We want to build a column and boom welding manipulator for mid-sized tank and pressure-vessel shops. Today they weld long seams from a ladder or a home-made trolley, and the seam shows it. The machine holds the welding head over a vessel on turning rolls. It either travels along the seam or stands still while the vessel turns. It carries 200 kg at the tip; the head's slide bolts on with four M12 screws on 104 x 76 mm. We need 4 m of lift, starting with the torch no higher than 1.2 m, and 5 m of boom travel, reaching at least 5.5 m from the column. Weld speed is 0.15 to 1 m/min and lifting at least 0.8 m/min. It must turn half a circle either way, 180 degrees in under two minutes, and stay put while welding. The head follows the seam, but keep the torch's drift in height under 20 mm over a full stroke.

It gets bolted to an ordinary shop floor, on a patch of 1.6 x 3 m, under a 7.5 m crane hook. Customers unload it with a 6 t crane and have a 380 V three-phase socket of 16 A. There will be spatter, grinding dust and people underneath, so if anything in the lift breaks, the boom must not drop more than 100 mm. A fitter has to reach whatever sits at the top without hiring a platform.

We'd make about 40 a year. It's a middle-priced machine: solid, nothing fancy. We are a steel fabricator with a normal machine shop. The laser table is 3 m long, the saw takes 6 m, and we have neither a long planer nor a furnace for big weldments.

**Design reasoning**

## What the reach does to everything else

The worst case is the boom fully out with 200 kg on it. The boom weighs about 850 kg, with its middle 1.96 m from the column's axis. The tool face is at 6.44 m.

- Tilting moment: 200 × 9.81 × 6.44 + 850 × 9.81 × 1.96 = 29 kN m.
- Free-standing, the machine would resist (5,200 + 200) kg × 9.81 × 0.66 m = 35 kN m about the edge of its soles. That is too thin a margin, so six M24 floor anchors are to hold it. Their pull isn't shown: it must be worked out, and the buyer asked for the thickness and strength of the floor.
- Hanging load: carriage 610 + boom 850 + payload 200 = 1,660 kg, or 16.3 kN.

## Layout choices

| Question | Chosen | Rejected, and why |
|---|---|---|
| Boom section | 200 x 350 x 8 tube with a 50 x 25 rail above and below | 200 x 200 x 8 with the same rails: a third of the stiffness, so the payload alone bends it 9 mm instead of 2.8 mm |
| Column | 450 mm square box, about 10 mm wall | 350 mm box: 2.2 times the lean |
| Guides | Rollers | Sliding pads: 2 × 41 kN × 0.15 = 12 kN of drag on the lift, on top of a 7.3 kN load, against a 16 kN drive |
| Lift | Chain with a counterweight inside the column | Chain alone: 16.3 kN × 86.4 mm = 1,410 N m, already over the reducer's 1,400 N m |
| Holding the slew | Ring gear plus a hand clamp | Gear alone: 0.2 mm of backlash at 396 mm radius is 3.3 mm at the torch |

## Keeping the torch level

Stress is low: the tilting moment puts about 12 MPa on the column's foot and 18 MPa beside its lower hatch. Stiffness sets the sizes. At full reach the boom sags about 7 mm. With the carriage at the top, the column turns by 29 kN m × 4.74 m / (210 GPa × 5.49e8 mm⁴) = 1.19 mrad, which lowers the tip another 8 mm. Drawn in, the tip rises by about 1 mm. The drift is therefore some 16 mm before the give of rollers, ring and base.

Struts of 20 mm stand every 200 mm where the rollers run, so that the load reaches both flanges of the 8 mm tube.

## Roller sets

Eight equal sets serve both axes, four on the column and four on the boom. Each has one 110 mm load roller on an eccentric shaft and two 52 mm side rollers. The column's load rollers are 700 mm apart in height, so each loaded one takes 29 / 0.7 = 41 kN, shared by two 35 x 72 x 27 bearings. Their tread is crowned to keep the load off the rail's edges as the shaft bends. At 41 kN the crown, of 3 m radius, presses on the rail with about 1,200 MPa, which is too much for unhardened C45 under repeated rolling. The rails' running edges must therefore be induction-hardened before welding, deep enough to outlast the grinding.

## Lift and what happens if it breaks

The counterweight is about 920 kg. That leaves 740 kg, or 7.3 kN, for the drive. It stays lighter than the empty carriage and boom, so the load on the drive always pulls the same way. The duplex 20B-2 chain breaks at 170 kN, ten times the hanging load.

The chain pulls on a pawl and holds it clear of a toothed strip on the column. If the chain goes slack, a spring plunger swings the pawl in. The teeth are 15 mm apart. The falling counterweight lands on four 60 x 60 x 3 tubes: 37 kJ at an estimated 380 kN folds them by about 100 mm.

## What each axis needs and has

| Axis | Needs | Has |
|---|---|---|
| Slew | 590 N m to start in 1 s, 290 N m on a floor 1 in 100 out of level, plus ring friction | 2,500 N m; the reducer gives 350 × 132/17 = 2,720 N m |
| Lift | 7.3 kN plus about 1.7 kN of roller drag = 780 N m | 1,400 N m, and a spring brake |
| Boom | 48 kN on the rollers × 0.02 = 1 kN, plus cables | 4 kN, or 120 N m at the pinion; the reducer bears 350 N m |

All three use a cycloidal and a worm stage behind a standard motor with an inverter. The slewing ring's inner screws take 4 × 29 / (16 × 0.61) = 12 kN each, which suits M16.

## Building it with a 3 m laser and a 6 m saw

The column's sides are two lengths of 2,825 mm. The boom tube is two lengths of 4,280 mm, and its rails are joined 1,320 mm away from the tube's seam. Without a planer, the rails are held to gauge in a jig while they are welded, and 0.5 mm is then ground off each running face. Without a furnace, the weldments are stress-relieved by vibration, which also leaves the hardened strip alone. Still to be settled before release is how a normal shop guides the grinder along rails of up to 8.56 m, and machines the ring face of a welded 5.65 m column.

| Pieces | Material | Process |
|---|---|---|
| Base, flange, top plate | S235 | Sawn tube, cut plate, welded; ring faces machined afterwards |
| Column walls, carriage, boom tubes | S355 | Sawn or laser cut, welded |
| Rails, racks, sprocket, idler | C45 | Sawn and ground; hobbed; turned and milled |
| Ratchet strips | Wear steel, 450 HB | Laser cut, preheated and welded |
| Rollers, shafts, pinions, pawl | 42CrMo4 | Turned, milled, hobbed, ground |
| Covers, housings, tray, shelf | S235 sheet | Laser cut, folded |
| Plunger bush, clamp pad | Phosphor bronze | Turned |
| Counterweight pads | Acetal | Cut from sheet |

At 40 a year none of this pays for moulds or press tools. Gearmotors, slewing ring, bearings, chains, slip ring, switches and cabinet are bought.

## Getting power to a moving tip

The supply enters the base and rises through a slip ring on the slew axis to a cabinet that turns with the column. Two drag chains of 160 x 50 mm carry cables to the carriage and the boom. Four limit switches block one direction each, with rubber buffers and steel stops behind them. Cams in the slip ring end the slew, and an overrun twists none of the machine's own cables. The welding leads and the hose come with the head; the cleats on the column, both drag chains and the boom leave a way for them.

## Assembly and service

1. Weld the base; lower the slew drive into its hatch; fit the ring.
2. Bolt on the column and fit the slip ring through the lower hatch.
3. Crane the counterweight in from above on to a parking bolt. Fit top plate, hoist and carriage, then close the chain through the upper hatch.
4. Feed in the boom, set the eccentrics, and fit the boom drive, covers, ladder and cabinet.

The parking bolt also holds the weight when the chain is changed. A caged ladder leads to the hoist.

## Check against the brief

| Target | Verdict |
|---|---|
| 4 m lift, torch at 1.2 m or lower | Lift met: at least 4,003 mm between the limit switches. The buffers allow 4,025 mm, as a switch can act up to 11 mm before its buffer; with 4,000 mm there, the lift would be about 10 mm short. Height met: about 1,073 mm |
| 5 m travel, 5.5 m reach | Travel met in the same way: 5,025 mm between the buffers and at least 5,003 mm between the switches. Reach met: about 6,435 mm |
| 200 kg, M12 on 104 x 76 | Interface met; overload to be tested |
| Weld speed 0.15 to 1 m/min | Top speed met: 1400/216 rpm × 188.5 mm = 1.22 m/min; smoothness at the slow end to be tested |
| Lift 0.8 m/min | Met: 1420/780 rpm × 540 mm = 0.98 m/min |
| Half turn each way, under 2 min | Met: 1400/550 rpm × 17/132 = 0.33 rpm, so half a turn takes about 90 s |
| Stays put while welding | To be tested: the clamp should hold 1,100 N m, only 170 N at full reach |
| Drift under 20 mm | To be tested: 16 mm before rollers, ring and base. Their give must be worked out first, as only 4 mm is left for it |
| Drop under 100 mm | Parted chain: to be tested, 15 mm tooth pitch. **Failed gearing, hoist shaft, pawl or pivot pin: missed** |
| 1.6 x 3 m floor | Met on the floor: soles 1,320 x 2,620 mm, with inlet and clamp lever inside the patch. A third to half a metre up, the cabinet's shelf and the supply cable swing almost 0.3 m past the long sides as the column turns. The cabinet must move to the side wall opposite the hatches, clear of the carriage and with its door facing back, away from the boom, and with shelf and cable inside the patch |
| 7.5 m height | Met: 6,810 mm at the ladder's top, 7,120 mm with the platform's rail |
| 6 t | Mass met: 4,600 kg budget; boom and carriage overrun it, to about 5.2 t. The catch, platform, longer ladder, wipers and rack cover must keep within the 0.8 t left. There are no lifting eyes, so the slinging is still to be worked out. Eyes must be added, sized and placed for the weight and balance of each part as shipped |
| 380 V, 16 A | Met: 1.6 + 3.7 + 2 = 7.3 A for the three motors, and under 1 A for brake and controls |
| Spatter and grinding dust | Partly met: roller bearings and slewing ring are sealed, and the cabinet's vents are IP54. Rails and rack lie open; wipers and a rack cover aren't in the model yet and must be added |
| Access to the top | Partly met: a ladder is fitted, but its first rung is 1,935 mm up, above the cabinet, and needs a step, and the hoist's shaft lies 765 mm from the ladder across a top plate without a rail; rung pitch and cage height are to be checked against local rules. The rungs are 300 mm apart and the cage starts 2,865 mm up, within the 300 mm and 3 m of ISO 14122-4; with five hoops instead of seven it would start almost 1.2 m too high. With the cabinet out of its way, the ladder must start at stepping height, just above the slew clamp that it passes over, with the same rung pitch. The top needs a platform with a 1.1 m rail, which takes the height to 6.02 + 1.1 = 7.12 m. A fitter's head is then above the 7.5 m hook, so the crane must be locked off while he is up there |
| Middle price | Not costed: bought parts and shop hours must be priced before release |

The pawl answers only a slack chain. It also hangs on the same pivot pin that carries the load, so nothing backs up the pawl or the pin. The carriage needs a separate catch that trips on overspeed and grips the column without chain, pawl or pin. Its stop within 100 mm has to be tested, and the lift must carry its weight. Against broken gearing there is just the inverter's torque limit, which keeps overload off the teeth. That limit, 24 kN at the sprocket, lies above the reducer's continuous rating, so the inverter trips after one second there. No axis has an encoder, so positions are set by eye and by the limit switches.

I have yet to draw these changes into the model below. Its release waits for the catch, the ladder and platform, the cabinet's move, the lifting eyes, the hardened rails, the wipers and the rack cover, and for the sums, prices and shop methods that are named above as open.

design.py (build123d, millimetres) builds the pieces and their assembly, and ends with product, the parts list, where each made piece names the folder of its shop programs. Its other words: bodies: what moves as one, the first standing still; joins: how the copies of a body hold; joints: a tree, each at 0 in the pose drawn; stops: copies that meet at the end of a range; loops: pins that close a linkage; couples: gears, screws, belts and cables; followers: pushed along until they touch; springs: their two ends; cables: drawn only; order: each copy with the way it comes from, and how far; show: about six seconds of the product at work; stands: false if it is held, hung or bolted down; mounted: what a wall, door or bench holds; in_place: wound, tied or threaded where it sits; carries: the load of its use; yearly: how many are made in a year; spec: the ratings, loads, sizes and flows of such a product; turn: leaves its place by turning; drives: what moves each axis; tools: tool points with their payload; unit: two parts of one bought reducer or screw. Part 1 of 5:

FILE: design.py
import math
from collections import namedtuple

from build123d import *


X, Y, Z = Vector(1, 0, 0), Vector(0, 1, 0), Vector(0, 0, 1)
STANDING = (Align.CENTER, Align.CENTER, Align.MIN)
HANGING = (Align.CENTER, Align.CENTER, Align.MAX)
ON_EDGE = (Align.CENTER, Align.MIN)
BOTH = (-1, 1)

# Stock plate, named by the nearest whole millimetre
T2, T3, T6, T10, T13, T16, T19, T25, T32, T102 = 2.28, 3.04, 6.35, 9.53, 12.7, 15.88, 19.05, 25.4, 31.75, 101.6
PITCH = {4: 0.7, 5: 0.8, 6: 1, 8: 1.25, 10: 1.5, 12: 1.75, 14: 2, 16: 2, 20: 2.5, 24: 3, 25: 1.5}  # ISO 261, coarse; M25 x 1.5 for glands to EN 60423
CLEAR = {4: 4.5, 5: 5.5, 6: 6.6, 8: 9, 10: 11, 12: 13.5, 14: 16, 16: 17.5, 20: 22}  # ISO 273
COUNTERBORE = {4: (8, 5), 8: (15, 9), 16: (26, 17)}  # for ISO 4762 heads
COUNTERSINK = 26.88  # for ISO 10642 M12
SETTING_HOLE = {6: 10, 8: 12}  # under a thick washer, it lets a piece be set 2 each way
SHAFT_CLIP = {20: (19, 1.3, 1.2), 25: (23.9, 1.3, 1.2), 35: (33, 1.6, 1.5), 60: (57, 2.15, 2)}  # DIN 471: groove, its width, ring
BORE_CLIP = (75, 2.65, 2.5)  # DIN 472 for a bore of 72
KEY = {35: (10, 8, 80, 5), 60: (18, 11, 110, 7)}  # DIN 6885 A: width, height, length, depth in the shaft
PLAY = 0.05

BASE_TURN = 13
SLEW_RANGE = (BASE_TURN - 180, BASE_TURN + 180)
LIFT_RANGE = (-300, 3725)  # 25 over the 4 m, as each switch can act 11 before its buffer; likewise the boom
BOOM_RANGE = (-3225, 1800)

# Base
BASE_L, BASE_W = 2620, 1140
SOLE_L, SOLE_W, ANCHOR_D, ANCHOR_X = 1320, 200, 26, 618  # for M24 floor anchors
SOLE_Y = (BASE_L - SOLE_W) / 2
SOLE_GUSSET, SOLE_GUSSET_Y = (80, 100, 12), 72
SIDE_BEAM, CROSS_BEAM = (150, 200, 8, 16), (100, 200, 8, 16)  # width, height, wall, corner
SIDE_BEAM_L, CROSS_BEAM_L = BASE_L - 2 * T13, BASE_W - 2 * SIDE_BEAM[0]
CROSS_BEAM_Y = (-270, 270, 800)
BEAM_Z = T19 + SIDE_BEAM[1] / 2
DECK_W, DECK_HOLE, DECK_CABLE_HOLE = 1090, 80, (-395, -200)
DECK_Z = T19 + SIDE_BEAM[1] + T19
HATCH, HATCH_Y = (350, 570), -635  # the slew drive slides out from under the flange and lifts out
DRIVE_PLATE, DRIVE_PLATE_Y, DRIVE_PLATE_SLOT = (430, 590), -653, 4  # it slides in its slots to set the pinion's mesh
DRIVE_PLATE_WASHER = (10.5, 20, 2)  # ISO 7089, M10
DRIVE_PLATE_SCREWS = [(s * 195, DRIVE_PLATE_Y + y) for s in BOTH for y in (-255, 0, 255)]
INLET_D, INLET_SCREWS = 56, [(a * 30, b * 30) for a in BOTH for b in BOTH]  # IEC 60309 panel inlet
COVER_Y, COVER_HALF, COVER_TOP, COVER_SKIRT, COVER_GAP = (-1190, -278), (270, 335), 318, 72, 10
POSTS, POST_D = [(s * x, y) for s in BOTH for x, y in ((200, -1100), (245, -500))], 30
POST_L = COVER_TOP - T3 - DECK_Z

# Slewing ring and its pinion
SEAT_D, SEAT_BORE, RING_PILOT = 680, 510, T6
HOLDING_HOLES = {name: [(a * r, b * r) for a in BOTH for b in BOTH] for name, r in (("Ring seat", 188), ("Foot flange", 115))}  # they hold the plates on the mill
RING_BORE, RING_RACE, RING_GAP, RING_H, RING_STEP = 560, 675, 0.6, 50, 10
RING_CIRCLES, RING_SCREWS = (610, 740), 16
SLEW_MODULE, RING_TEETH, SLEW_TEETH, SLEW_BACKLASH = 6, 132, 17, 0.1  # off the teeth of each gear: 0.2 in the mesh
SLEW_PINION_Y = -SLEW_MODULE * (RING_TEETH + SLEW_TEETH) / 2
RING_Z = DECK_Z + T19
RING_GUARD, RING_GUARD_R, RING_GUARD_ARC = (5, 70), 420, 296
ACCESS_HOLE, GREASE_AT, GREASE_WAY = (-RING_CIRCLES[0] / 2, 0), (-348, 0), 4  # in the foot flange; slewing brings the first over each ring screw
SLIP_RING, SLIP_RING_FOOT, SLIP_RING_STEM, SLIP_RING_ARM = (120, 100, 270), (180, 10), 60, (160, 4)  # diameter, bottom and top over the deck; diameter, height; reach, thickness
SLIP_RING_SLOT, SLIP_RING_LIFT = (17.5, 13.5), 2  # the arm floats over the flange, and a screw's head in its slot drives it
SLIP_RING_SCREWS = [(a * 53, b * 53) for a in BOTH for b in BOTH]

# Slew clamp: a quarter turn presses a bronze pad on the foot flange's rim; 250 N at the lever holds 1100 N m
CLAMP_BEARING, CLAMP_THREAD, CLAMP_TURN, CLAMP_BLOCK, CLAMP_BLOCK_R, CLAMP_RISE = 150, 24, 90, (60, 60, 117), 462, 95
CLAMP_PAD, CLAMP_SPIGOT, CLAMP_SEAT_DEPTH = (18, 6), (10, 12), 16
CLAMP_THREAD_L, CLAMP_SHANK_L, CLAMP_HEAD = 90, 280, (40, 40)
CLAMP_LEVER, CLAMP_LEVER_TILT, CLAMP_LEVER_HEEL = (16, 235), 20, 28  # it leans out, and swings clear of the base's side
SENSOR_R, SENSOR, SENSOR_SCREWS, CLAMP_FLAG = 550, (40, 40, 55), [(-28, 0), (28, 0)], (30, 22)  # the sensor sees the screw's flag while the clamp is open

# Column
FLANGE_D, FLANGE_Z = 830, RING_Z + RING_H + RING_STEP
COLUMN, COLUMN_WALL, COLUMN_L = 450, 10, 5650
HALF, COLUMN_INSIDE = COLUMN / 2, COLUMN - 2 * COLUMN_WALL
FOOT_Z = FLANGE_Z + T32
SIDE_L = COLUMN_L / 2  # the sides are butt-welded from two lengths that fit the laser's table
PORT_D, PORT_Z = 100, (750, 5720)
SIDE_HATCH, SIDE_HATCH_Y, SIDE_HATCH_Z, HATCH_COVER = (220, 320), -15, (720, 5480), (270, 370)  # in the left wall, to slip ring and counterweight
HATCH_SCREWS = [(s * 122, z) for s in BOTH for z in (-170, 0, 170)]
FLANGE_BORE = 280
GUSSET, GUSSET_X = (150, 160, 15), 110
RAIL, RAIL_L, RAIL_X = (90, 50), 5580, 275
GRINDING, TRACK_DEPTH = 0.5, 20  # comes off each running face after welding; width of a rail's ground flanks
RAIL_Z = FOOT_Z + COLUMN_L - RAIL_L
RAIL_Y = -HALF - RAIL[1] / 2
TOP, TOP_Y = 750, -45
TOP_Z = FOOT_Z + COLUMN_L + T19
TOP_CLEAT, TOP_BOLT_X = (300, 40, 40), (-120, 0, 120)  # the top plate is screwed to this cleat and to the rails, and comes off for the counterweight
TOP_BOLTS, TOP_SCREWS = [(x, HALF + TOP_CLEAT[1] / 2) for x in TOP_BOLT_X], [(s * (RAIL_X - RAIL[0] / 2), RAIL_Y) for s in BOTH]
CHAIN_SLOT = (100, 40)
SUPPLY_HOLE, SLEW_CABLE_HOLES, GROMMET_HOLE = (0, 400), [(-30, 590), (30, 590)], 25  # x, z in the back wall
CLEAT_Z, CLEAT_WAYS, CLEAT_SCREW_X = (900, 1900, 2800, 3600), (-45, -15, 15, 45), 108
CLEAT_H, LEAD_WAY, LEAD_WAY_X, LEAD_HOLE = 31, 26, 80, 40  # ways for the head's two welding leads and its hose
HOIST_CABLE_HOLE, GLAND_THREAD = (45, 290), 25
BASE_EARTH, COLUMN_EARTH, CARRIAGE_EARTH = (50, 0), (-120, 700), (-640, 370)  # M6 earth bolts
COLUMN_BOND, BOOM_BOND = (-120, 3950), (-30, 100)  # the ends of the boom's bonding lead

# Roller sets: a load roller and two stud rollers grip a rail on three faces
REACH = 137  # from the carriage plate to the middle of a rail
ROLLER_D, ROLLER_W, ROLLER_LIP, LIP_BORE = 110, 64, 3, 64
CROWN_R, CROWN_AT = 3000, 37  # the tread is an arc with its top outboard of the middle, so that it keeps off the rail's edges as the shaft bends
BEARING, BEARING_CORNER, JOURNAL_FILLET = (35, 72, 27), 1.1, 1  # 3207-2RS
BOSS_D, BOSS_L, BOSS_SPIGOT, BOSS_BORE = 90, 102, 76, 40
ECCENTRIC, COLLAR_D, SHAFT_THREAD = 2, 46, 24
SHAFT_BODY_END, SHAFT_RELIEF, SHAFT_THREAD_END, SHAFT_END, SHAFT_TANG = -22, (19.5, 8), -66, -80, (19, 14)
BEARING_AT = REACH - ROLLER_W / 2 + ROLLER_LIP
STUD_ROLLER, STUD_D, STUD_L, STUD_COLLAR = (52, 24), 20, 41, 0.6  # KRE 52
STUD_SEAT, STUD_ECCENTRIC, STUD_PRELOAD = (24, 18), 1, 0.03  # a key in its threaded end turns the eccentric collar lightly against the rail
ARM, ARM_L, ARM_OFFSET, ARM_SCREW_X, ARM_RISE = (70, 25), 215, 105, 20, 6  # the stud rollers clear the 4 mm fillet welds of the boom's rails
STUD_AT = [REACH + s * ((RAIL[1] + STUD_ROLLER[0]) / 2 - GRINDING - STUD_PRELOAD) for s in BOTH]
BIG_WASHER, THIN_NUT = (25, 72, 5), 12  # ISO 7093 and ISO 4035, M24
STUD_WASHER = (21, 37, 3)  # ISO 7089, M20

# Boom
BOOM_Z, BOOM_TUBE, BOOM_RAIL = 1368, (200, 350, 8, 16), (50, 25)
BOOM_TUBE_L, BOOM_SEAM_X = 4280, 160  # tube and rails are each butt-welded from two lengths that fit the saw
BOOM_RAIL_L = (5600, 2 * BOOM_TUBE_L - 5600)
TAIL_X, TIP_X = BOOM_SEAM_X - BOOM_TUBE_L, BOOM_SEAM_X + BOOM_TUBE_L
STRUT_D, STRUT_PITCH = 20, 200  # struts under the rails lead the rollers' load into both flanges
LEAD_INLETS, LEAD_OUTLETS, LEAD_H = (230, 285, 340), (4200, 4255, 4310), 130  # in the front and in the back wall
SOCKET, SOCKET_CUT, SOCKET_H, SOCKET_SCREWS = (130, 60), (100, 40), -108, [(a * 58, b * 20) for a in BOTH for b in BOTH]
TIP_FLANGE, TIP_SCREWS = 125, [(a * 48, b * 48) for a in BOTH for b in BOTH]
NECK_D, NECK_L, NECK_SPIGOT, NECK_SCREW_AT = 100, 95, (70, 45), 25
TIP_HEAD, TIP_HEAD_BORE_L = (140, 112, 80), 47
TOOL_HOLES = [(a * 52, b * 38) for a in BOTH for b in BOTH]  # M12 for the cross slide

# Carriage; heights h count from the boom's middle
CARRIAGE, PLATE_T = (1400, 1010), T32
PLATE_BACK = RAIL_Y - REACH
PLATE_FRONT = PLATE_BACK - PLATE_T
BOOM_Y = PLATE_FRONT - REACH
BOOM_BACK, BOOM_FRONT = BOOM_Y + BOOM_TUBE[0] / 2, BOOM_Y - BOOM_TUBE[0] / 2
BOOM_ROLLER = (600, BOOM_TUBE[1] / 2 + BOOM_RAIL[1] - GRINDING + ROLLER_D / 2 + PLAY)
LIFT_ROLLER = (RAIL_X - GRINDING + ROLLER_D / 2 + PLAY, 350)
STRUT_X = range(-BOOM_ROLLER[0] - BOOM_RANGE[1], BOOM_ROLLER[0] - BOOM_RANGE[0] + 1, STRUT_PITCH)
WINDOW, SWITCH_CABLE_HOLE = (200, 280), (-430, 300)
BACK_RIB_X, STOP_RIB_X, BACK_RIB_DEPTH, FRONT_RIB, BOSS_WEB_DEPTH = 150, 220, 100, (1360, 120), 95
HOUSING = [(0, 412), (190, 412), (255, 345), (255, 182)]  # out from the plate, h
HOUSING_L, HOUSING_NOTCH, HOUSING_WINDOW = CARRIAGE[0] - 2 * T2, (80, 26), (110, 64, 4)
FRONT_RIB_H = HOUSING[0][1] - T2 - T19
HOUSING_SCREWS = [(x, 70) for x in (-600, -200, 200, 600)]
CABLE_ARM, CABLE_ARM_X, CABLE_ARM_Y = (80, 80, 4, 8), -740, (-860, 220)
CARRIAGE_TOP = BOOM_Z + CARRIAGE[1] / 2
ARM_FOOT, ARM_FOOT_SCREWS = (80, 160), [(x, h) for x in (25, 60) for h in (-18, -62)]
CHAIN_SHELF, ARM_WAYS = (200, 170), (-48, 0, 48)
JUNCTION, JUNCTION_AT, JUNCTION_SCREWS = (120, 120, 60), (-510, 410), [(-70, 0), (70, 0)]

# Boom drive: the racks are set from the finished rails and dowelled, and the load rollers' eccentrics set the mesh
BOOM_MODULE, BOOM_TEETH, BOOM_BACKLASH = 3, 20, 0.25
BOOM_PINION = (-400, -60)
RACK, RACK_TEETH, RACK_LENGTHS, RACK_LEAD, RACK_SCREW_H, RACK_SCREW_COUNT, RACK_DOWEL = 30, 110, 5, 200, 16, 4, (8, 40)
RACK_PITCH = math.pi * BOOM_MODULE
RACK_L = RACK_TEETH * RACK_PITCH
RACK_H = BOOM_PINION[1] + BOOM_MODULE * BOOM_TEETH / 2
RACK_X = [BOOM_PINION[0] - RACK_LEAD * RACK_PITCH + k * RACK_L for k in range(RACK_LENGTHS)]
RACK_SCREWS = [RACK_L * (k + 0.5) / RACK_SCREW_COUNT for k in range(RACK_SCREW_COUNT)]

# Limit switches (EN 50047), strikers and end stops
SWITCH, SWITCH_SCREWS, SWITCH_TIP, SWITCH_PRESS = (31, 65, 30), [(-10, 0), (10, 0)], 90, 3
STRIKER, STRIKER_RAMP, STRIKER_SCREWS, STRIKER_WASHER = (100, 30, 26), (24, 8), [(-20, 14), (20, 14)], (6.4, 17, 3)
BOOM_SWITCH, LIFT_SWITCH = (380, 215), (-358, 250)
STRIKER_BEYOND = 25  # from a switch at the end of its travel to the striker's middle: the roller has just climbed the ramp
BOOM_STRIKER_H = BOOM_SWITCH[1] - SWITCH_TIP + SWITCH_PRESS - STRIKER[1]
BOOM_STRIKER_X = [s * (BOOM_SWITCH[0] + STRIKER_BEYOND) - end for s, end in zip(BOTH, BOOM_RANGE[::-1])]
LIFT_STRIKER_Y = LIFT_SWITCH[0] + SWITCH_TIP - SWITCH_PRESS + STRIKER[1]
LIFT_STRIKER_Z = [BOOM_Z + s * (LIFT_SWITCH[1] + STRIKER_BEYOND) + end for s, end in zip(BOTH, LIFT_RANGE)]
BUFFER, LIFT_BUFFER = (30, 20, 18, 8), (100, 60, 41, 16)  # diameter, height, length and thread of the stud
BUFFER_GIVE = 0.25  # of a buffer's height; then steel lands on steel
BUFFER_BLOCK, BUFFER_NOTCH, BUFFER_X, BUFFER_H = (80, 40), 42, 660, -110
BOOM_STOP, BOOM_STOP_SCREWS = (80, 80, 30), [(a * 20, b * 20) for a in BOTH for b in BOTH]
BOOM_STOP_X = [s * (BUFFER_X + BUFFER[1] + BOOM_STOP[0] / 2) - end for s, end in zip(BOTH, BOOM_RANGE[::-1])]
LIFT_STOP, LIFT_BUFFER_X, LIFT_BUFFER_OUT = (130, 50, 130), 105, 80
LIFT_STOP_X = RAIL_X - RAIL[0] - LIFT_STOP[0] / 2  # in the corner between the column's front and the right rail
STOP_PAD, STOP_PAD_X, STOP_PAD_H = (110, 135), 110, 170
LIFT_STOP_Z = [BOOM_Z + STOP_PAD_H + s * (T25 / 2 + LIFT_BUFFER[1]) + end for s, end in zip(BOTH, LIFT_RANGE)]

# Gearmotors: worm centres, case radius and width, bore, worm barrel, end of the worm case, motor face; IEC flange, body, length, box height, shaft; brake
Gearmotor = namedtuple("Gearmotor", "centres r w bore barrel case face flange body length box shaft brake")
SMALL_DRIVE = Gearmotor(75, 85, 110, 35, 80, 90, 170, 120, 156, 237, 124, 19, 0)  # IEC 80
HOIST_DRIVE = Gearmotor(135, 150, 140, 60, 100, 140, 210, 140, 174, 343, 134, 24, 60)  # IEC 90
HOLLOW_OUT, DRIVE_FACE = 5, 85
DRIVE_SCREWS = [(x, s * y) for x, y in ((-80, 70), (140, 60)) for s in BOTH]
DRIVE_SPIGOT, PINION_NECK = 95, 45
END_WASHER, END_SCREW_DEPTH = (13.5, 76, T10), 28

# Hoist: duplex chain 20B-2 to ISO 606
CHAIN_PITCH, CHAIN_ROLLER, CHAIN_PIN, CHAIN_ROWS, CHAIN_PLATE = 31.75, 19.05, 10.2, 36.45, 26
CHAIN_LINKS = 163
SPROCKET_TEETH, SPROCKET_D, TOOTH_W, SPROCKET_WAIST, SPROCKET_HUB = 17, 184, 18.2, 138, (100, 120)
SPROCKET_R = CHAIN_PITCH / 2 / math.sin(math.pi / SPROCKET_TEETH)
TOOTH_RELIEF = 4  # off each side of a tooth's tip, on a radius of one pitch
TOOTH_RELIEF_H = math.sqrt(CHAIN_PITCH ** 2 - (CHAIN_PITCH - TOOTH_RELIEF) ** 2)
HOIST_X, HOIST_Y, HOIST_RISE, HOIST_FOOT = 170, -240, 237, (20, 230, 196)
HOIST_Z = TOP_Z + HOIST_RISE
HOIST_SCREWS = [(a * 84, b * 95) for a in BOTH for b in BOTH]
HOIST_SHAFT_END, HOIST_SHAFT_STEP, HOIST_COLLAR = -175, -90, 70
STAND_X, STAND_R, STAND_BORE = -115, 135, 70
UNIT_BORE, UNIT_SCREWS = 50, [(a * 55.5, b * 55.5) for a in BOTH for b in BOTH]  # UCF210
IDLER_RISE, IDLER_LUG_X, IDLER_LUG_R = 102, 47, 38
GUARD = [(-400, 0), (-365, 0), (-365, 478), (HOIST_Y, 478), (-160, 478), (40, 235), (40, 0), (75, 0)]  # inner face: y, height on the top plate
GUARD_W = 136
GUARD_SCREWS = [(s * 40, y) for s in BOTH for y in (-387, 62)]

# Fall arrest; the pawl's outline counts from its pivot
PIVOT_Y, PIVOT_Z, CHEEK_R, CHEEK_X, CHEEK_FOOT = -305, 1990, 70, 16.5, 1700
CHAIN_Y = HOIST_Y - SPROCKET_R
PAWL_T, PAWL_EYE, PAWL_NOSE, PAWL_HEEL, PAWL_SWING = 32, (CHAIN_Y - PIVOT_Y, 97), (36, -190), -52, 3.5
PAWL = [PAWL_NOSE, (12, -156), (30, 0), (2, 120), (-46, 120), (-32, -60), (PAWL_HEEL, -130), (PAWL_HEEL, -183)]
PIN_D, PIVOT_D, PIN_GRIP, PIN_END = 20, 25, 65.4, 4
ANCHOR, ANCHOR_EYES, ANCHOR_FORK, ANCHOR_SLOT = (65, 45, 102), (22, 88), (33, 45.3), (11, 28)
BUSH_H, BUSH_D, BUSH_SEAT, BUSH_BORE, BUSH_DEPTH = 464, 31, (25, 38), 18, 60
BUSH_OUT = PIVOT_Y + PAWL_HEEL - PLATE_BACK
PLUNGER_L, SPRING = 25, (2, 16, 8, 55)  # wire, outside, active coils, free length
PAWL_SENSOR, PAWL_SENSOR_H, PAWL_SENSOR_GAP, SENSOR_GLAND_X = (12, 1, 70), 490, 1, -400  # thread, pitch, length; it loses the heel as soon as the chain slackens
RATCHET_PITCH, RATCHET_TEETH, RATCHET_ROOT, RATCHET_TIP, RATCHET_LAND, RATCHET_LENGTHS = 15, 92, 30, 40, 2, 3
NOSE_IN = Vector(PAWL_NOSE).rotate(Axis.Z, PAWL_SWING) + Vector(PIVOT_Y, PIVOT_Z)
RATCHET_Z = NOSE_IN.Y + (HALF + RATCHET_ROOT + NOSE_IN.X) * (RATCHET_PITCH - RATCHET_LAND) / (RATCHET_TIP - RATCHET_ROOT) - 24 * RATCHET_PITCH

# Counterweight
SLAB, SLABS, WEIGHT_PLATE, WEIGHT_Z, TIE_X, TIE_L, TIE_NUT = 370, 8, 400, 4491, 120, 920, 18
WEIGHT_TOP = WEIGHT_Z + 2 * T19 + SLABS * T102
PAD, PAD_T, PAD_SCREWS, PAD_WASHER = 80, 12, [(-22, 8), (8, -22)], (8.4, 21, 4)  # the screws are drawn to 8 N m, which the acetal bears
PAD_AT = COLUMN_INSIDE / 2 - 1 - PAD / 2
WEIGHT_LUG = (100, 50, 23)  # foot, height of the eye, head above it
CRUSH_POST, CRUSH_POST_L = (60, 60, 3, 6), 380  # if the chain parts, the four fold by 100 mm at 380 kN and stop the weight above the cables
CRUSH_POSTS = [(a * 100, b * 165) for a in BOTH for b in BOTH]
PARKING_BOLT, PARKING_X, PARKING_Z = (20, COLUMN), -55, (555, 4440)  # stowed in the lower holes; in the upper ones it bears the weight while the chain is off

# Drag chains and tray
TRAY, TRAY_L, TRAY_X, TRAY_Y, TRAY_Z = (180, 72), 1925, (-3850, -1925), -771, 1495
TRAY_SECTION = [(-TRAY[0] / 2, TRAY[1]), (-TRAY[0] / 2, 0), (TRAY[0] / 2, 0), (TRAY[0] / 2, TRAY[1])][::-1]
TRAY_LUGS, TRAY_LUG, DRAG_SCREW = [TRAY_L * k / 3 - 150 for k in (1, 2, 3)], (100, 165), 22
BOOM_CABLE_HOLE = (20, 135)
DRAG_W, DRAG_H, DRAG_PITCH, DRAG_R, DRAG_SWING = 160, 50, 120, 170, 43
DRAG_PLATE, DRAG_PIN, DRAG_SHOULDER, DRAG_BAR, DRAG_BAR_AT, DRAG_PAD = 5, 16, 30, (74, 4), 66, (90, 50)
BOOM_DRAG_END_X = -CARRIAGE[0] / 2 - CHAIN_SHELF[0]
LIFT_DRAG_Y, LIFT_DRAG_Z = 140, 3650

# Ladder and cage
STILE, STILE_X, STILE_Y, STILE_Z, STILE_L = (40, 40, 2.5, 5), 205, 525, 1750, 5060
RUNG_D, RUNG_Z, RUNG_PITCH, RUNGS = 22, 1935, 300, 14
RUNG_L = 2 * STILE_X - STILE[0]
STAND_OFF, STAND_OFF_Z = (40, 60, 2.5, 5), (1780, 4430, 5730)  # their bolts go in between the rungs
STAND_OFF_L = STILE_Y - STILE[1] / 2 - HALF - T6
LADDER_PAD, LADDER_PAD_X, LADDER_SCREWS = (120, 100), 175, [(-35, -30), (-35, 30)]
HOOP, HOOP_R, HOOP_Z, HOOP_PITCH, HOOPS = (5, 50), 345, 2890, 645, 7
HOOP_LAP, HOOP_KNEE_R, HOOP_SPLAY = 45, 20, 20
HOOP_X = STILE_X + STILE[0] / 2 + HOOP[0] / 2
HOOP_LEG = ((HOOP_R + HOOP_KNEE_R) * math.cos(math.radians(HOOP_SPLAY)) - HOOP_X - HOOP_KNEE_R) / math.sin(math.radians(HOOP_SPLAY))
HOOP_CENTRE = HOOP_LAP + HOOP_LEG * math.cos(math.radians(HOOP_SPLAY)) + (HOOP_R + HOOP_KNEE_R) * math.sin(math.radians(HOOP_SPLAY))
STRAP, STRAP_L = (5, 40), (HOOPS - 1) * HOOP_PITCH + HOOP[1]

# Shelf and cabinet
SHELF_Y, SHELF_L, SHELF_TOP, SHELF_H = 240, 775, 520, 145
SHELF_SECTION = [(-HALF, -SHELF_H), (-HALF, 0), (HALF, 0), (HALF, -SHELF_H)]
SHELF_CHEEK = [(130, 645), (130, 450), (215, 365), (380, 365), (380, 485), (250, 645)]  # y, z
SHELF_SCREWS = [(y, z) for y in (152, 188) for z in (480, 615)]
CABINET, CABINET_Y, CABINET_WALL, CABINET_LIP, DOOR_T = (450, 210, 800), 705, 1.5, 20, 20
CABINET_SCREWS, CABINET_SPACER = [(s * 180, y) for s in BOTH for y in (110, 180)], (CLEAR[6], 20, 10)  # the door swings clear of the shelf
STAY_WASHER = (6.4, 18, 1.6)  # ISO 7093, M6
STAY_W, STAY_LEG, STAY_X, STAY_Z, STAY_SCREWS = 70, 55, -175, 1330, [(-20, 35), (20, 35)]  # from the column to the top of the cabinet
STAY_L, CABINET_Z = CABINET_Y - HALF, SHELF_TOP + CABINET_SPACER[2]
STAY_SECTION = [(STAY_LEG, 0), (0, 0), (0, STAY_L), (STAY_LEG, STAY_L)]
GLANDS = [(y, z) for z in (130, 85) for y in (50, 90, 130, 170)]  # in the right wall: from the back, above the floor
SPARE_ENTRIES = [(s * 105, 0, 88) for s in BOTH]  # in the back wall
EARTH_GLAND, EARTH_GLAND_THREAD, DOOR_STUD_L = (33, 115), 12, 14  # the gland is in the left wall
VENT, VENT_CUT, VENT_AT = 130, 100, (105, 690)
FAN, FAN_AT = (92, 39), (105, 360)  # side, and depth with its filter; in the left wall
HINGE_AT, HINGE_Z, LOCK_AT = (-CABINET[0] / 2 - 8, CABINET[1] + 10), (120, 680), (180, 400)
PENDANT, PENDANT_Z, EARTH_STUD, CONTROL_DEPTH = (90, 240, 55), 560, (-185, 45, 18), 46
PANEL, PANEL_Y, DIN_Z = (380, 700), 14, (640, 480, 130)
DOOR_HOLES = {"Power lamp": (35, 690), "Reset button": (-35, 690), "Up button": (35, 610), "Down button": (-35, 610), "Emergency stop": (0, 510), "Isolator": (150, 480)}  # 22.3 to IEC 60947
# Switchgear on 35 mm rail to EN 60715: width, height, depth, x, z
SWITCHGEAR = {"Breaker": (54, 85, 70, [160], 640), "Main contactor": (45, 80, 85, [105, 55], 640), "Safety relay": (23, 90, 110, [15], 640), "Power supply": (40, 90, 100, [-25], 640),
              "Controller": (130, 90, 75, [-118], 640), "Isolator contacts": (45, 70, 70, [DOOR_HOLES["Isolator"][0]], 480), "Brake contactor": (45, 80, 85, [97], 480),
              "Brake rectifier": (23, 80, 60, [58], 480), "Lift inverter": (72, 145, 140, [6], 480), "Inverter": (72, 145, 130, [-72, -150], 480), "Terminal row": (290, 50, 45, [0], 130)}
WIREWAYS, ISOLATOR_SHAFT = (-111, -33), 6  # the gaps between the inverters
# The cables in the order of their glands: the middle of their terminals in the row, and the devices that these are wired to
TERMINALS = {"W4": (-1, ["Lift inverter-1", "Brake rectifier-1"]), "W5": (-134, ["Inverter-2"]), "W6": (-40, ["Controller-1", "Lift inverter-1", "Inverter-2"]), "W1": (-111, ["Isolator contacts-1"]),
             "W7": (48, ["Controller-1", "Safety relay-1"]), "W2": (-87, ["Inverter-1"]), "W3": (-69, ["Controller-1", "Inverter-1"]), "W13": (110, ["Controller-1", "Safety relay-1"])}

# P-clips under the shelf hold the supply cable off the base
P_CLIP_D = 14  # diameter of the cable, pipe or hose that it holds
P_CLIP_W = 12  # width of the steel band
P_CLIP_T = 0.8  # thickness of the band
P_CLIP_LINER = 1.5  # thickness of the rubber under the band
P_CLIP_BEND = 1.5  # inner radius of the upper leg's bend
P_CLIP_HOLE = 5.3  # screw hole
P_CLIP_HX = 14.0  # from the bundle's axis to the screw
P_CLIP_END = 20.0  # from the bundle's axis to the legs' end
P_CLIP_RUN = 6.48  # straight rubber on the lower leg
P_CLIP_ARC = 292  # how far the rubber goes round the loop
P_CLIP_WIDE = 14.4  # width over the rubber
SUPPLY_CLIP_X, SUPPLY_CLIP_Y = 150, (980, 580)
CLIP_AXIS, CLIP_LEGS = P_CLIP_D / 2 + P_CLIP_LINER + P_CLIP_T, 2 * P_CLIP_T + 0.2
CLIP_WASHER = (5.3, 10, 1)  # ISO 7089, M5


# ---------------------------------------------------------------- holes that are drilled, reamed or tapped

Drilled = namedtuple("Drilled", "kind d at along depth through fine", defaults=[None])


def holes(kind, d, points, top, depth=None, through=True, fine=None):
    """Holes that go down from the height top; fine is the pitch of a fine thread."""
    return [Drilled(kind, d, Vector(x, y, top), -Z, depth or top, through, fine) for x, y in points]


def screw_seats(size, points, top):
    """Clearance holes with a counterbore for a socket head."""
    return holes("drill", CLEAR[size], points, top) + holes("flat", COUNTERBORE[size][0], points, top, COUNTERBORE[size][1], False)


def bolt_circle(d):
    return [tuple(Vector(d / 2, 0).rotate(Axis.Z, (k + 0.5) * 360 / RING_SCREWS))[:2] for k in range(RING_SCREWS)]


def shifted(points, dx, dy):
    return [(x + dx, y + dy) for x, y in points]


def boom_tube_holes(start):
    """The holes of the length of boom tube that begins at x = start."""
    width, height, wall, _ = BOOM_TUBE
    back = [("tap", 8, rack + x, RACK_H + RACK_SCREW_H) for rack in RACK_X for x in RACK_SCREWS]
    back += [("ream", RACK_DOWEL[0], rack + RACK_L / 2, RACK_H + RACK_SCREW_H) for rack in RACK_X]
    back += [("tap", 6, x + a, BOOM_STRIKER_H + b) for x in BOOM_STRIKER_X for a, b in STRIKER_SCREWS]
    back += [("tap", 8, x + a, BUFFER_H + b) for x in BOOM_STOP_X for a, b in BOOM_STOP_SCREWS]
    back += [("drill", LEAD_HOLE, x, LEAD_H) for x in LEAD_OUTLETS]
    front = [("drill", GROMMET_HOLE, *BOOM_CABLE_HOLE), ("tap", 6, *BOOM_BOND)] + [("drill", LEAD_HOLE, x, LEAD_H) for x in LEAD_INLETS]
    found = [Drilled(kind, d, Vector(x - start, s * width / 2, h), Y * -s, wall, True) for s, side in zip(BOTH, (front, back)) for kind, d, x, h in side]
    found += [Drilled("drill", STRUT_D, Vector(x - start, 0, s * height / 2), Z * -s, wall, True) for s in BOTH for x in STRUT_X]
    return [h for h in found if 0 < h.at.X < BOOM_TUBE_L]


def hatch_at(k):
    """The middle of the hatch in the lower (0) or upper (1) length of the left wall."""
    return SIDE_HATCH_Y, SIDE_HATCH_Z[k] - FOOT_Z - k * SIDE_L


PINION_END = 2 - SMALL_DRIVE.w / 2 - HOLLOW_OUT
HOIST_SHAFT_TIP = HOIST_X + HOIST_DRIVE.w / 2 + HOLLOW_OUT - 2
LEVER_WAY = -X.rotate(Axis.Y, CLAMP_LEVER_TILT)
LEVER_START = Z * (CLAMP_SHANK_L + CLAMP_HEAD[1] / 2) - LEVER_WAY * CLAMP_LEVER_HEEL
HOLES = {
    "Cross beam": [Drilled("drill", GROMMET_HOLE, Vector(s * CROSS_BEAM[0] / 2, 0, CROSS_BEAM_L / 2), X * -s, CROSS_BEAM[2], True) for s in BOTH],
    "Deck": holes("tap", 10, DRIVE_PLATE_SCREWS, T19) + holes("tap", 16, bolt_circle(RING_CIRCLES[0]), T19) + holes("tap", 8, SLIP_RING_SCREWS, T19) + holes("drill", GROMMET_HOLE, [DECK_CABLE_HOLE], T19),
    "Rear end plate": holes("tap", 5, shifted(INLET_SCREWS, 0, SIDE_BEAM[1] / 2), T13) + holes("tap", 6, shifted([BASE_EARTH], 0, SIDE_BEAM[1] / 2), T13),
    "Ring seat": holes("tap", 16, bolt_circle(RING_CIRCLES[0]), T19) + holes("drill", CLEAR[6], HOLDING_HOLES["Ring seat"], T19 + RING_PILOT),
    "Cover post": holes("tap", 8, [(0, 0)], POST_L, 18, False),
    "Drive plate": holes("tap", 10, [(-x, SLEW_PINION_Y - y) for x, y in DRIVE_SCREWS], T13),
    "Clamp block": [Drilled("tap", CLAMP_THREAD, Vector(-CLAMP_BLOCK[0] / 2, 0, CLAMP_RISE), X, CLAMP_BLOCK[0], True)],
    "Clamp screw": [Drilled("ream", CLAMP_SPIGOT[0], Vector(), Z, CLAMP_SEAT_DEPTH, False), Drilled("drill", CLAMP_LEVER[0], LEVER_START, LEVER_WAY, 2 * CLAMP_LEVER_HEEL, True)],
    "Foot flange": holes("drill", CLEAR[16], bolt_circle(RING_CIRCLES[1]), T32) + holes("tap", GLAND_THREAD, [ACCESS_HOLE], T32, T32 + RING_PILOT)
    + holes("tap", 6, [GREASE_AT], T32, 8, False) + holes("drill", GREASE_WAY, [GREASE_AT], T32) + holes("tap", 8, [(-SLIP_RING_ARM[0], 0)], T32, 28, False)
    + holes("drill", CLEAR[6], HOLDING_HOLES["Foot flange"], T32, T32 + RING_PILOT),
    "Column front": [Drilled("tap", PARKING_BOLT[0], Vector(PARKING_X, -COLUMN_WALL / 2, z - FOOT_Z), Y, COLUMN_WALL, True) for z in PARKING_Z],
    "Column back": [Drilled(kind, d, Vector(x, COLUMN_WALL / 2, z - FOOT_Z), -Y, COLUMN_WALL, True) for kind, d, points in (
        ("tap", 8, [(s * (LADDER_PAD_X + a), z + b) for z in STAND_OFF_Z for s in BOTH for a, b in LADDER_SCREWS]),
        ("tap", 6, [(s * CLEAT_SCREW_X, z) for z in CLEAT_Z for s in BOTH] + [COLUMN_EARTH, COLUMN_BOND] + [(STAY_X + x, STAY_Z - drop) for x, drop in STAY_SCREWS]),
        ("drill", CLEAR[PARKING_BOLT[0]], [(PARKING_X, z) for z in PARKING_Z]),
        ("drill", GROMMET_HOLE, [SUPPLY_HOLE, *SLEW_CABLE_HOLES])) for x, z in points],
    "Lower column side": holes("tap", 8, shifted(SHELF_SCREWS, 0, -FOOT_Z), T10),
    **{name: holes("tap", 6, shifted(HATCH_SCREWS, *hatch_at(k)), T10) for k, name in enumerate(("Lower hatch side", "Upper hatch side"))},
    "Left rail": [Drilled("tap", 6, Vector(RAIL[0] / 2, LIFT_STRIKER_Y - b - RAIL_Y, z + a - RAIL_Z), -X, 14, False) for z in LIFT_STRIKER_Z for a, b in STRIKER_SCREWS],
    "Right rail": holes("tap", 12, [(0, 0)], RAIL_L, 26, False),
    "Top cleat": holes("tap", 12, [(x, 0) for x in TOP_BOLT_X], TOP_CLEAT[2], 26, False),
    "Top plate": holes("tap", 12, shifted(HOIST_SCREWS, HOIST_X, HOIST_Y), T19) + holes("tap", 6, GUARD_SCREWS, T19) + holes("tap", GLAND_THREAD, [HOIST_CABLE_HOLE], T19)
    + holes("drill", CLEAR[12], TOP_BOLTS, T19) + holes("sunk", CLEAR[12], TOP_SCREWS, T19),
    "Bearing stand": holes("tap", 14, UNIT_SCREWS, T19),
    "Idler lug": [Drilled("tap", 6, Vector(0, IDLER_LUG_R, T13 / 2), -Y, IDLER_LUG_R - BEARING[0] / 2 + 1, True)],
    "Lift stop": [Drilled("tap", LIFT_BUFFER[3], Vector(LIFT_BUFFER_X - LIFT_STOP_X, LIFT_STOP[1] / 2, LIFT_BUFFER_OUT), -Y, LIFT_STOP[1], True)],
    "Drag chain pad": holes("tap", 6, [(s * DRAG_SCREW, 0) for s in BOTH], T13),
    "Weight slab": holes("drill", CLEAR[20], [(s * TIE_X, 0) for s in BOTH], T102),
    "Weight plate": holes("tap", 8, [tuple(Vector(p).rotate(Axis.Z, 90 * k))[:2] for k in range(4) for p in shifted(PAD_SCREWS, PAD_AT, PAD_AT)], T19),
    "Guide pad": holes("drill", SETTING_HOLE[8], PAD_SCREWS, PAD_T),
    "Weight lug": holes("ream", PIN_D, [(0, 0)], T32),
    "Carriage plate": holes("drill", CLEAR[12], [(a * (BOOM_ROLLER[0] - ARM_OFFSET) + c * ARM_SCREW_X, b * (BOOM_ROLLER[1] - ROLLER_D / 2 + ARM_RISE + ARM[1] / 2)) for a in BOTH for b in BOTH for c in BOTH], PLATE_T)
    + holes("drill", CLEAR[12], [(a * (LIFT_ROLLER[0] - ROLLER_D / 2 + ARM_RISE + ARM[1] / 2), b * (LIFT_ROLLER[1] + ARM_OFFSET) + c * ARM_SCREW_X) for a in BOTH for b in BOTH for c in BOTH], PLATE_T)
    + holes("tap", 10, [(BOOM_PINION[0] - y, BOOM_PINION[1] + x) for x, y in DRIVE_SCREWS] + shifted(ARM_FOOT_SCREWS, -CARRIAGE[0] / 2, CARRIAGE[1] / 2), PLATE_T)
    + holes("tap", 4, [(s * BOOM_SWITCH[0] + x, BOOM_SWITCH[1]) for s in BOTH for x, _ in SWITCH_SCREWS], PLATE_T, 12, False)
    + [Drilled("tap", 5, Vector(x, h, 0), Z, 12, False) for x, h in shifted(JUNCTION_SCREWS, *JUNCTION_AT)] + [Drilled("tap", 6, Vector(CARRIAGE_EARTH), Z, 12, False)]
    + holes("ream", BUSH_SEAT[0], [(0, BUSH_H)], PLATE_T) + holes("tap", GLAND_THREAD, [SWITCH_CABLE_HOLE], PLATE_T)
    + holes("tap", PAWL_SENSOR[0], [(0, PAWL_SENSOR_H)], PLATE_T, fine=PAWL_SENSOR[1]) + holes("tap", EARTH_GLAND_THREAD, [(SENSOR_GLAND_X, PAWL_SENSOR_H)], PLATE_T, fine=1.5),
    "Front rib": holes("tap", 8, HOUSING_SCREWS, T19),
    "Switch rib": holes("tap", 4, [(s * LIFT_SWITCH[1] + x, LIFT_SWITCH[0] - PLATE_BACK) for s in BOTH for x, _ in SWITCH_SCREWS], T19, 12, False),
    "Hanger cheek": holes("ream", PIVOT_D, [(0, 0)], T16),
    "Buffer block": [Drilled("tap", BUFFER[3], Z * (T32 / 2), -Y, 22, False)],
    "Roller arm": [Drilled("ream", STUD_SEAT[0], Vector(0, ARM[1] / 2, z), -Y, ARM[1], True) for z in STUD_AT] + [Drilled("tap", 12, Vector(s * ARM_SCREW_X, 0, 0), Z, 24, False) for s in BOTH],
    "Pawl": holes("ream", PIVOT_D, [(0, 0)], PAWL_T) + holes("ream", PIN_D, [PAWL_EYE], PAWL_T),
    "Chain anchor": [Drilled(kind, d, Vector(ANCHOR[0] / 2, 0, z), -X, ANCHOR[0], True) for kind, d, z in (("ream", PIN_D, ANCHOR_EYES[0]), ("drill", CHAIN_PIN + 0.1, ANCHOR_EYES[1]))],
    "Arm foot": holes("drill", CLEAR[10], ARM_FOOT_SCREWS, T13),
    "Chain shelf": holes("tap", 6, [(DRAG_BAR_AT, s * DRAG_SCREW) for s in BOTH], T6),
    "Cable arm": [Drilled("drill", LEAD_HOLE, Vector(0, -CABLE_ARM[1] / 2, TRAY_Y + y - CABLE_ARM_Y[0]), Y, CABLE_ARM[2], True) for y in ARM_WAYS],
    "Tail tube": boom_tube_holes(TAIL_X),
    "Tip tube": boom_tube_holes(BOOM_SEAM_X),
    "Tip plate": holes("tap", 10, TIP_SCREWS, T13) + holes("tap", 4, shifted(SOCKET_SCREWS, 0, SOCKET_H), T13),
    "Tip flange": holes("drill", CLEAR[10], TIP_SCREWS, T13),
    "Tip neck": [Drilled("tap", 12, Vector(0, s * NECK_SPIGOT[0] / 2, NECK_L + NECK_SCREW_AT), Y * -s, 23, False) for s in BOTH],
    "Tip head": holes("tap", 12, TOOL_HOLES, TIP_HEAD[2], 24, False) + [Drilled("drill", CLEAR[12], Vector(0, s * TIP_HEAD[1] / 2, NECK_SCREW_AT), Y * -s, 24, True) for s in BOTH],
    "Tray lug": holes("tap", 6, [(0, BOOM_FRONT - TRAY_Y + s * DRAG_SCREW) for s in BOTH], T13),
    "Rack": screw_seats(8, [(x, -RACK_SCREW_H) for x in RACK_SCREWS], RACK) + holes("ream", RACK_DOWEL[0], [(RACK_L / 2, -RACK_SCREW_H)], RACK),
    "Striker": holes("drill", SETTING_HOLE[6], STRIKER_SCREWS, STRIKER[2]),
    "Boom stop": screw_seats(8, BOOM_STOP_SCREWS, BOOM_STOP[2]),
    "Slew pinion": [Drilled("tap", 12, Z * PINION_END, Z, END_SCREW_DEPTH, False)],
    "Boom pinion": [Drilled("tap", 12, Z * PINION_END, Z, END_SCREW_DEPTH, False)],
    "Hoist shaft": [Drilled("tap", 12, Z * HOIST_SHAFT_TIP, -Z, END_SCREW_DEPTH, False)],
}
HOLES["Lower hatch side"] += HOLES["Lower column side"]
HOLES["Left rail"] += HOLES["Right rail"]
HOLES["Deck"] += holes("tap", 5, [tuple(Vector(SENSOR_R, y).rotate(Axis.Z, CLAMP_BEARING))[:2] for y, _ in SENSOR_SCREWS], T19, 11, False)


def pitch_of(hole):
    return hole.fine or PITCH[hole.d]


def pilot(hole):
    """Diameter and full depth of the drill under a blind thread or a blind reamed hole."""
    if hole.kind == "ream":
        return hole.d, hole.depth
    return round(hole.d - pitch_of(hole) + 0.001, 1), hole.depth + 3 * pitch_of(hole)


def drill(name):
    """Cuts a piece's listed holes from the part that is being built."""
    tools = []
    for hole in HOLES[name]:
        mouth = Plane(hole.at, z_dir=hole.along)
        tools.append(Solid.make_cylinder(hole.d / 2, hole.depth, mouth))
        if hole.kind == "sunk":
            tools.append(Solid.make_cone(COUNTERSINK / 2, 0, COUNTERSINK / 2, mouth))
        if hole.kind in ("tap", "ream") and not hole.through:
            d, depth = pilot(hole)
            tools += [Solid.make_cylinder(d / 2, depth, mouth), Solid.make_cone(d / 2, 0, 0.3 * d, mouth.offset(depth))]
    add(tools, mode=Mode.SUBTRACT)


# ---------------------------------------------------------------- shapes that several pieces share

def bar(width, height, length, name=None):
    with BuildPart() as part:
        Box(width, height, length, align=STANDING)
        if name:
            drill(name)
    return part.part


def tube(section, length, name=None, plane=Plane.XY):
    width, height, wall, corner = section
    with BuildPart() as part:
        with BuildSketch(plane):
            RectangleRounded(width, height, corner)
            RectangleRounded(width - 2 * wall, height - 2 * wall, corner - wall, mode=Mode.SUBTRACT)
        extrude(amount=length)
        if name:
            drill(name)
    return part.part


def plate(width, height, thickness, name=None, align=Align.CENTER, corner=0, bore=0, bores=((0, 0),)):
    with BuildPart() as part:
        with BuildSketch() as outline:
            Rectangle(width, height, align=align)
            if corner:
                fillet(outline.vertices(), corner)
            if bore:
                with Locations(*bores):
                    Circle(bore / 2, mode=Mode.SUBTRACT)
        extrude(amount=thickness)
        if name:
            drill(name)
    return part.part


def ring(bore, outside, height, name=None):
    with BuildPart() as part:
        with BuildSketch():
            Circle(outside / 2)
            if bore:
                Circle(bore / 2, mode=Mode.SUBTRACT)
        extrude(amount=height)
        if name:
            drill(name)
    return part.part


def gusset(length, height, land):
    with BuildPart() as part:
        with BuildSketch():
            Polygon((0, 0), (length, 0), (length, land), (land, height), (0, height), align=None)
        extrude(amount=T13)
    return part.part


def lug(radius, rise, thickness, bore, name=None):
    """An upright plate with a round head; the origin is its eye."""
    with BuildPart() as part:
        with BuildSketch():
            with BuildLine():
                Polyline((-radius, 0), (-radius, -rise), (radius, -rise), (radius, 0))
                CenterArc((0, 0), radius, 0, 180)
            make_face()
            Circle(bore / 2, mode=Mode.SUBTRACT)
        extrude(amount=thickness)
        if name:
            drill(name)
    return part.part


def stepped(start, *steps, edge=1):
    """The outline (diameter, z) of a shaft from steps (diameter, end); edge is the chamfer at both ends, negative for a bore."""
    points = []
    for d, end in steps:
        points += [(d, start), (d, end)]
        start = end
    (d0, z0), (d1, z1) = points[0], points[-1]
    return [(d0 - 2 * edge, z0), (d0, z0 + abs(edge)), *points[1:-1], (d1, z1 - abs(edge)), (d1 - 2 * edge, z1)] if edge else points


def turned(outside, inside=None):
    """A body of revolution about z between two outlines."""
    inside = inside or [(0, outside[0][1]), (0, outside[-1][1])]
    with BuildPart() as part:
        with BuildSketch(Plane.XZ):
            Polygon(*[(d / 2, z) for d, z in outside + inside[::-1]], align=None)
        revolve(axis=Axis.Z)
    return part.part


def clip_groove(d, face, way=1):
    """Cuts the DIN 471 groove that begins at z = face."""
    root, width, _ = SHAFT_CLIP[d]
    add(Pos(0, 0, min(face, face + way * width)) * ring(root, d + 2, width), mode=Mode.SUBTRACT)


def key_seat(d, middle):
    """Cuts a DIN 6885 seat into the +x side of a shaft."""
    add(Plane((d / 2 - KEY[d][3], 0, middle), x_dir=Z, z_dir=X) * make_key(d), mode=Mode.SUBTRACT)


def keyway_top(d):
    return d / 2 - KEY[d][3] + KEY[d][1] + 0.3


def beside(points, distance):
    """The open polyline that runs at a distance to the left of another."""
    points = [Vector(p) for p in points]
    normals = [Z.cross((b - a).normalized()) for a, b in zip(points, points[1:])]
    return [tuple(p + (a + b) * (distance / (1 + a.dot(b))))[:2] for p, a, b in zip(points, normals[:1] + normals, normals + normals[-1:])]


def bend_radius(thickness):
    return math.ceil(1.2 * thickness)


def folded(points, thickness):
    """The section of a folded sheet that lies to the right of a polyline."""
    other, radius = beside(points, -thickness), bend_radius(thickness)
    with BuildSketch() as section:
        Polygon(*other, *points[::-1], align=None)
        for k in range(1, len(points) - 1):
            a, b, c = (Vector(p) for p in points[k - 1:k + 2])
            left = (b - a).cross(c - b).Z > 0
            for corner, inner in ((points[k], left), (other[k], not left)):
                fillet(section.vertices().sort_by_distance((*corner, 0))[0], radius if inner else radius + thickness)
    return section.sketch


def gear(module, teeth, backlash):
    """An involute spur gear of 20 degrees with a tooth on +x."""
    r, angle = module * teeth / 2, math.radians(20)
    base, root, tip = r * math.cos(angle), r - 1.25 * module, r + module

    def flank(radius, side, k):
        roll = math.acos(min(base / radius, 1))
        half = (math.pi * module / 2 - backlash) / (2 * r) + math.tan(angle) - angle - math.tan(roll) + roll
        return Vector(radius, 0).rotate(Axis.Z, side * math.degrees(half) + k * 360 / teeth)

    foot = max(base, root)
    radii = [foot + (tip - foot) * f for f in ((0, 0.12, 0.3, 0.65, 1) if base > root else (0, 0.5, 1))]
    edges = []
    for k in range(teeth):
        for side in BOTH:
            edges += [Edge.make_three_point_arc(*(flank(q, side, k) for q in radii[i:i + 3])) for i in range(0, len(radii) - 2, 2)]
            if base > root:
                edges.append(Edge.make_line(flank(root, side, k), flank(base, side, k)))
        edges.append(Edge.make_three_point_arc(flank(tip, -1, k), Vector(tip, 0).rotate(Axis.Z, k * 360 / teeth), flank(tip, 1, k)))
        edges.append(Edge.make_three_point_arc(flank(root, 1, k), Vector(root, 0).rotate(Axis.Z, (k + 0.5) * 360 / teeth), flank(root, -1, k + 1)))
    return Face(Wire(edges))

def sprocket_gap():
    """One flank of the tooth gap on +x, from the bottom of the roller's seat to the tip: seat bottom, seat end, flank middle, tip."""
    seat, flank_r, centre = 0.51 * CHAIN_ROLLER, 0.12 * CHAIN_ROLLER * (SPROCKET_TEETH + 2), X * SPROCKET_R
    out = X.rotate(Axis.Z, 118)
    pole = centre + out * (seat + flank_r)
    sweep = math.degrees(math.acos((pole.length ** 2 + (SPROCKET_D / 2) ** 2 - flank_r ** 2) / (pole.length * SPROCKET_D)))
    end, tip = centre + out * seat, pole.normalized().rotate(Axis.Z, -sweep) * (SPROCKET_D / 2)
    return centre - X * seat, end, pole + ((end + tip) / 2 - pole).normalized() * flank_r, tip


def sprocket_gaps():
    bottom, end, middle, tip = sprocket_gap()
    with BuildSketch() as gap:
        with BuildLine():
            flank = [ThreePointArc(end, middle, tip), Line(tip, X * SPROCKET_D)]
            mirror(flank, Plane.XZ)
            ThreePointArc(end, bottom, (end.X, -end.Y))
        make_face()
    with BuildSketch() as gaps:
        with PolarLocations(0, SPROCKET_TEETH):
            add(gap.sketch)
    return gaps.sketch


def tooth_reliefs():
    """The section that comes off both sides of each row of teeth, to lead the chain on."""
    tip, side = SPROCKET_D / 2, TOOTH_W / 2
    with BuildSketch() as relief:
        with BuildLine():
            arc = TangentArc((tip - TOOTH_RELIEF_H, side), (tip, side - TOOTH_RELIEF), tangent=X)
            Polyline(arc @ 1, (tip + 1, side), arc @ 0)
        make_face()
        mirror(about=Plane.XZ)
    with BuildSketch(Plane.XZ) as reliefs:
        with GridLocations(0, CHAIN_ROWS, 1, 2):
            add(relief.sketch)
    return reliefs.sketch


# ---------------------------------------------------------------- base

def make_sole():
    return plate(SOLE_L, SOLE_W, T19, corner=10, bore=ANCHOR_D, bores=[(s * ANCHOR_X, 0) for s in BOTH])


def make_sole_gusset():
    return gusset(*SOLE_GUSSET)


def make_side_beam():
    return tube(SIDE_BEAM, SIDE_BEAM_L)


def make_cross_beam():
    return tube(CROSS_BEAM, CROSS_BEAM_L, "Cross beam")


def make_deck():
    with BuildPart() as deck:
        with BuildSketch():
            Rectangle(DECK_W, SIDE_BEAM_L)
            Circle(DECK_HOLE / 2, mode=Mode.SUBTRACT)
            with Locations((0, HATCH_Y)):
                RectangleRounded(*HATCH, 10, mode=Mode.SUBTRACT)
        extrude(amount=T19)
        drill("Deck")
    return deck.part


def make_front_end_plate():
    with BuildPart() as end:
        with BuildSketch() as outline:
            Rectangle(BASE_W, DECK_Z - T19, align=ON_EDGE)
            fillet(outline.vertices().group_by(Axis.Y)[-1], 20)
        extrude(amount=T13)
    return end.part


def make_rear_end_plate():
    with BuildPart() as end:
        add(make_front_end_plate())
        with Locations((0, SIDE_BEAM[1] / 2, T13)):
            Hole(INLET_D / 2)
        drill("Rear end plate")
    return end.part


SEAT_PILOT_D, FLANGE_PILOT_D = RING_BORE - 0.1, RING_RACE + RING_GAP - 0.1


def make_ring_seat():
    with BuildPart() as seat:
        Cylinder(SEAT_D / 2, T19, align=STANDING)
        Cylinder(SEAT_PILOT_D / 2, T19 + RING_PILOT, align=STANDING)
        Hole(SEAT_BORE / 2)
        drill("Ring seat")
    return seat.part


def make_ring_guard():
    with BuildPart() as guard:
        with BuildSketch(Plane.XZ):
            with Locations((RING_GUARD_R, 0)):
                Rectangle(*RING_GUARD)
        revolve(axis=Axis.Z, revolution_arc=RING_GUARD_ARC)
    return guard.part


def make_cover_post():
    return ring(0, POST_D, POST_L, "Cover post")


def make_drive_plate():
    with BuildPart() as part:
        with BuildSketch():
            with Locations((0, DRIVE_PLATE_Y)):
                RectangleRounded(*DRIVE_PLATE, 10)
            with Locations((0, SLEW_PINION_Y)):
                Circle(DRIVE_SPIGOT / 2 + 0.25, mode=Mode.SUBTRACT)
            with Locations(*DRIVE_PLATE_SCREWS):
                SlotCenterToCenter(DRIVE_PLATE_SLOT, CLEAR[10], rotation=90, mode=Mode.SUBTRACT)
        extrude(amount=T13)
        drill("Drive plate")
    return part.part


def make_clamp_block():
    return bar(*CLAMP_BLOCK, "Clamp block")


CLAMP_SCREW = stepped(0, (CLAMP_THREAD, CLAMP_THREAD_L), (SHAFT_RELIEF[0], CLAMP_THREAD_L + SHAFT_RELIEF[1]), (CLAMP_THREAD, CLAMP_SHANK_L), (CLAMP_HEAD[0], CLAMP_SHANK_L + CLAMP_HEAD[1]), edge=2.5)
CLAMP_PAD_OUTLINE = stepped(-CLAMP_PAD[1], (CLAMP_PAD[0], 0), (CLAMP_SPIGOT[0] + 0.04, CLAMP_SPIGOT[1]), edge=0.5)  # a press fit


def make_clamp_screw():
    with BuildPart() as screw:
        add(turned(CLAMP_SCREW))
        drill("Clamp screw")
    return screw.part


def make_clamp_pad():
    return turned(CLAMP_PAD_OUTLINE)


def make_clamp_flag():
    return plate(*CLAMP_FLAG, T13, None, ON_EDGE)


def make_clamp_lever():
    return ring(0, *CLAMP_LEVER)


SLEW_FACE = (RING_Z + RING_STEP - DECK_Z + DRIVE_FACE - 4, RING_H - 2)  # where the teeth begin, and their width
BOOM_FACE = (DRIVE_FACE + PLATE_BACK - BOOM_BACK - RACK - 3, RACK - 2)


def pinion_outline(module, teeth, face):
    return stepped(PINION_END, (SMALL_DRIVE.bore - 0.02, SMALL_DRIVE.w / 2 + HOLLOW_OUT), (PINION_NECK, face[0]), (module * (teeth + 2), sum(face)))


def pinion(name, module, teeth, backlash, face):
    with BuildPart() as part:
        add(turned(pinion_outline(module, teeth, face)))
        with BuildSketch() as section:
            add(gear(module, teeth, backlash))
            fillet(section.vertices().sort_by_distance((0, 0, 0))[:2 * teeth], 0.53 * module)
        extrude(amount=2 * sum(face), both=True, mode=Mode.INTERSECT)
        key_seat(SMALL_DRIVE.bore, 0)
        drill(name)
    return part.part


def make_slew_pinion():
    return pinion("Slew pinion", SLEW_MODULE, SLEW_TEETH, SLEW_BACKLASH, SLEW_FACE)


def make_boom_pinion():
    return pinion("Boom pinion", BOOM_MODULE, BOOM_TEETH, BOOM_BACKLASH, BOOM_FACE)


COVER_RIM = [(-COVER_HALF[1], COVER_Y[1]), (-COVER_HALF[0], COVER_Y[0]), (COVER_HALF[0], COVER_Y[0]), (COVER_HALF[1], COVER_Y[1])]


def slew_cover_top():
    """The flat top of the slew cover, and the line at which each of its three skirts begins to bend."""
    corners = [Vector(p) for p in beside(COVER_RIM, bend_radius(T3) + T3)]
    with BuildSketch() as top:
        Polygon(*corners, align=None)
        Circle(FLANGE_D / 2 + COVER_GAP, mode=Mode.SUBTRACT)
    return top.sketch, list(zip(corners, corners[1:]))


def make_slew_cover():
    top, skirts = slew_cover_top()
    out = bend_radius(T3) + T3
    with BuildPart() as cover:
        extrude(top, amount=T3, dir=Z)
        for a, b in skirts:
            way = (b - a).normalized()
            section = Plane(b, x_dir=way.cross(Z), z_dir=-way) * folded([(-1, T3), (out, T3), (out, T3 - COVER_SKIRT)], T3)
            extrude(section, amount=(b - a).length, dir=-way)
        with Locations(*POSTS):
            Hole(CLEAR[8] / 2)
    return cover.part


# ---------------------------------------------------------------- column

def make_foot_flange():
    with BuildPart() as flange:
        Cylinder(FLANGE_D / 2, T32, align=STANDING)
        Cylinder(FLANGE_PILOT_D / 2, RING_PILOT, align=HANGING)
        Hole(FLANGE_BORE / 2)
        drill("Foot flange")
    return flange.part


def make_foot_gusset():
    return gusset(*GUSSET)


def make_crush_post():
    return tube(CRUSH_POST, CRUSH_POST_L)


def make_column_front():
    return bar(COLUMN, COLUMN_WALL, COLUMN_L, "Column front")


def make_column_back():
    return bar(COLUMN, COLUMN_WALL, COLUMN_L, "Column back")
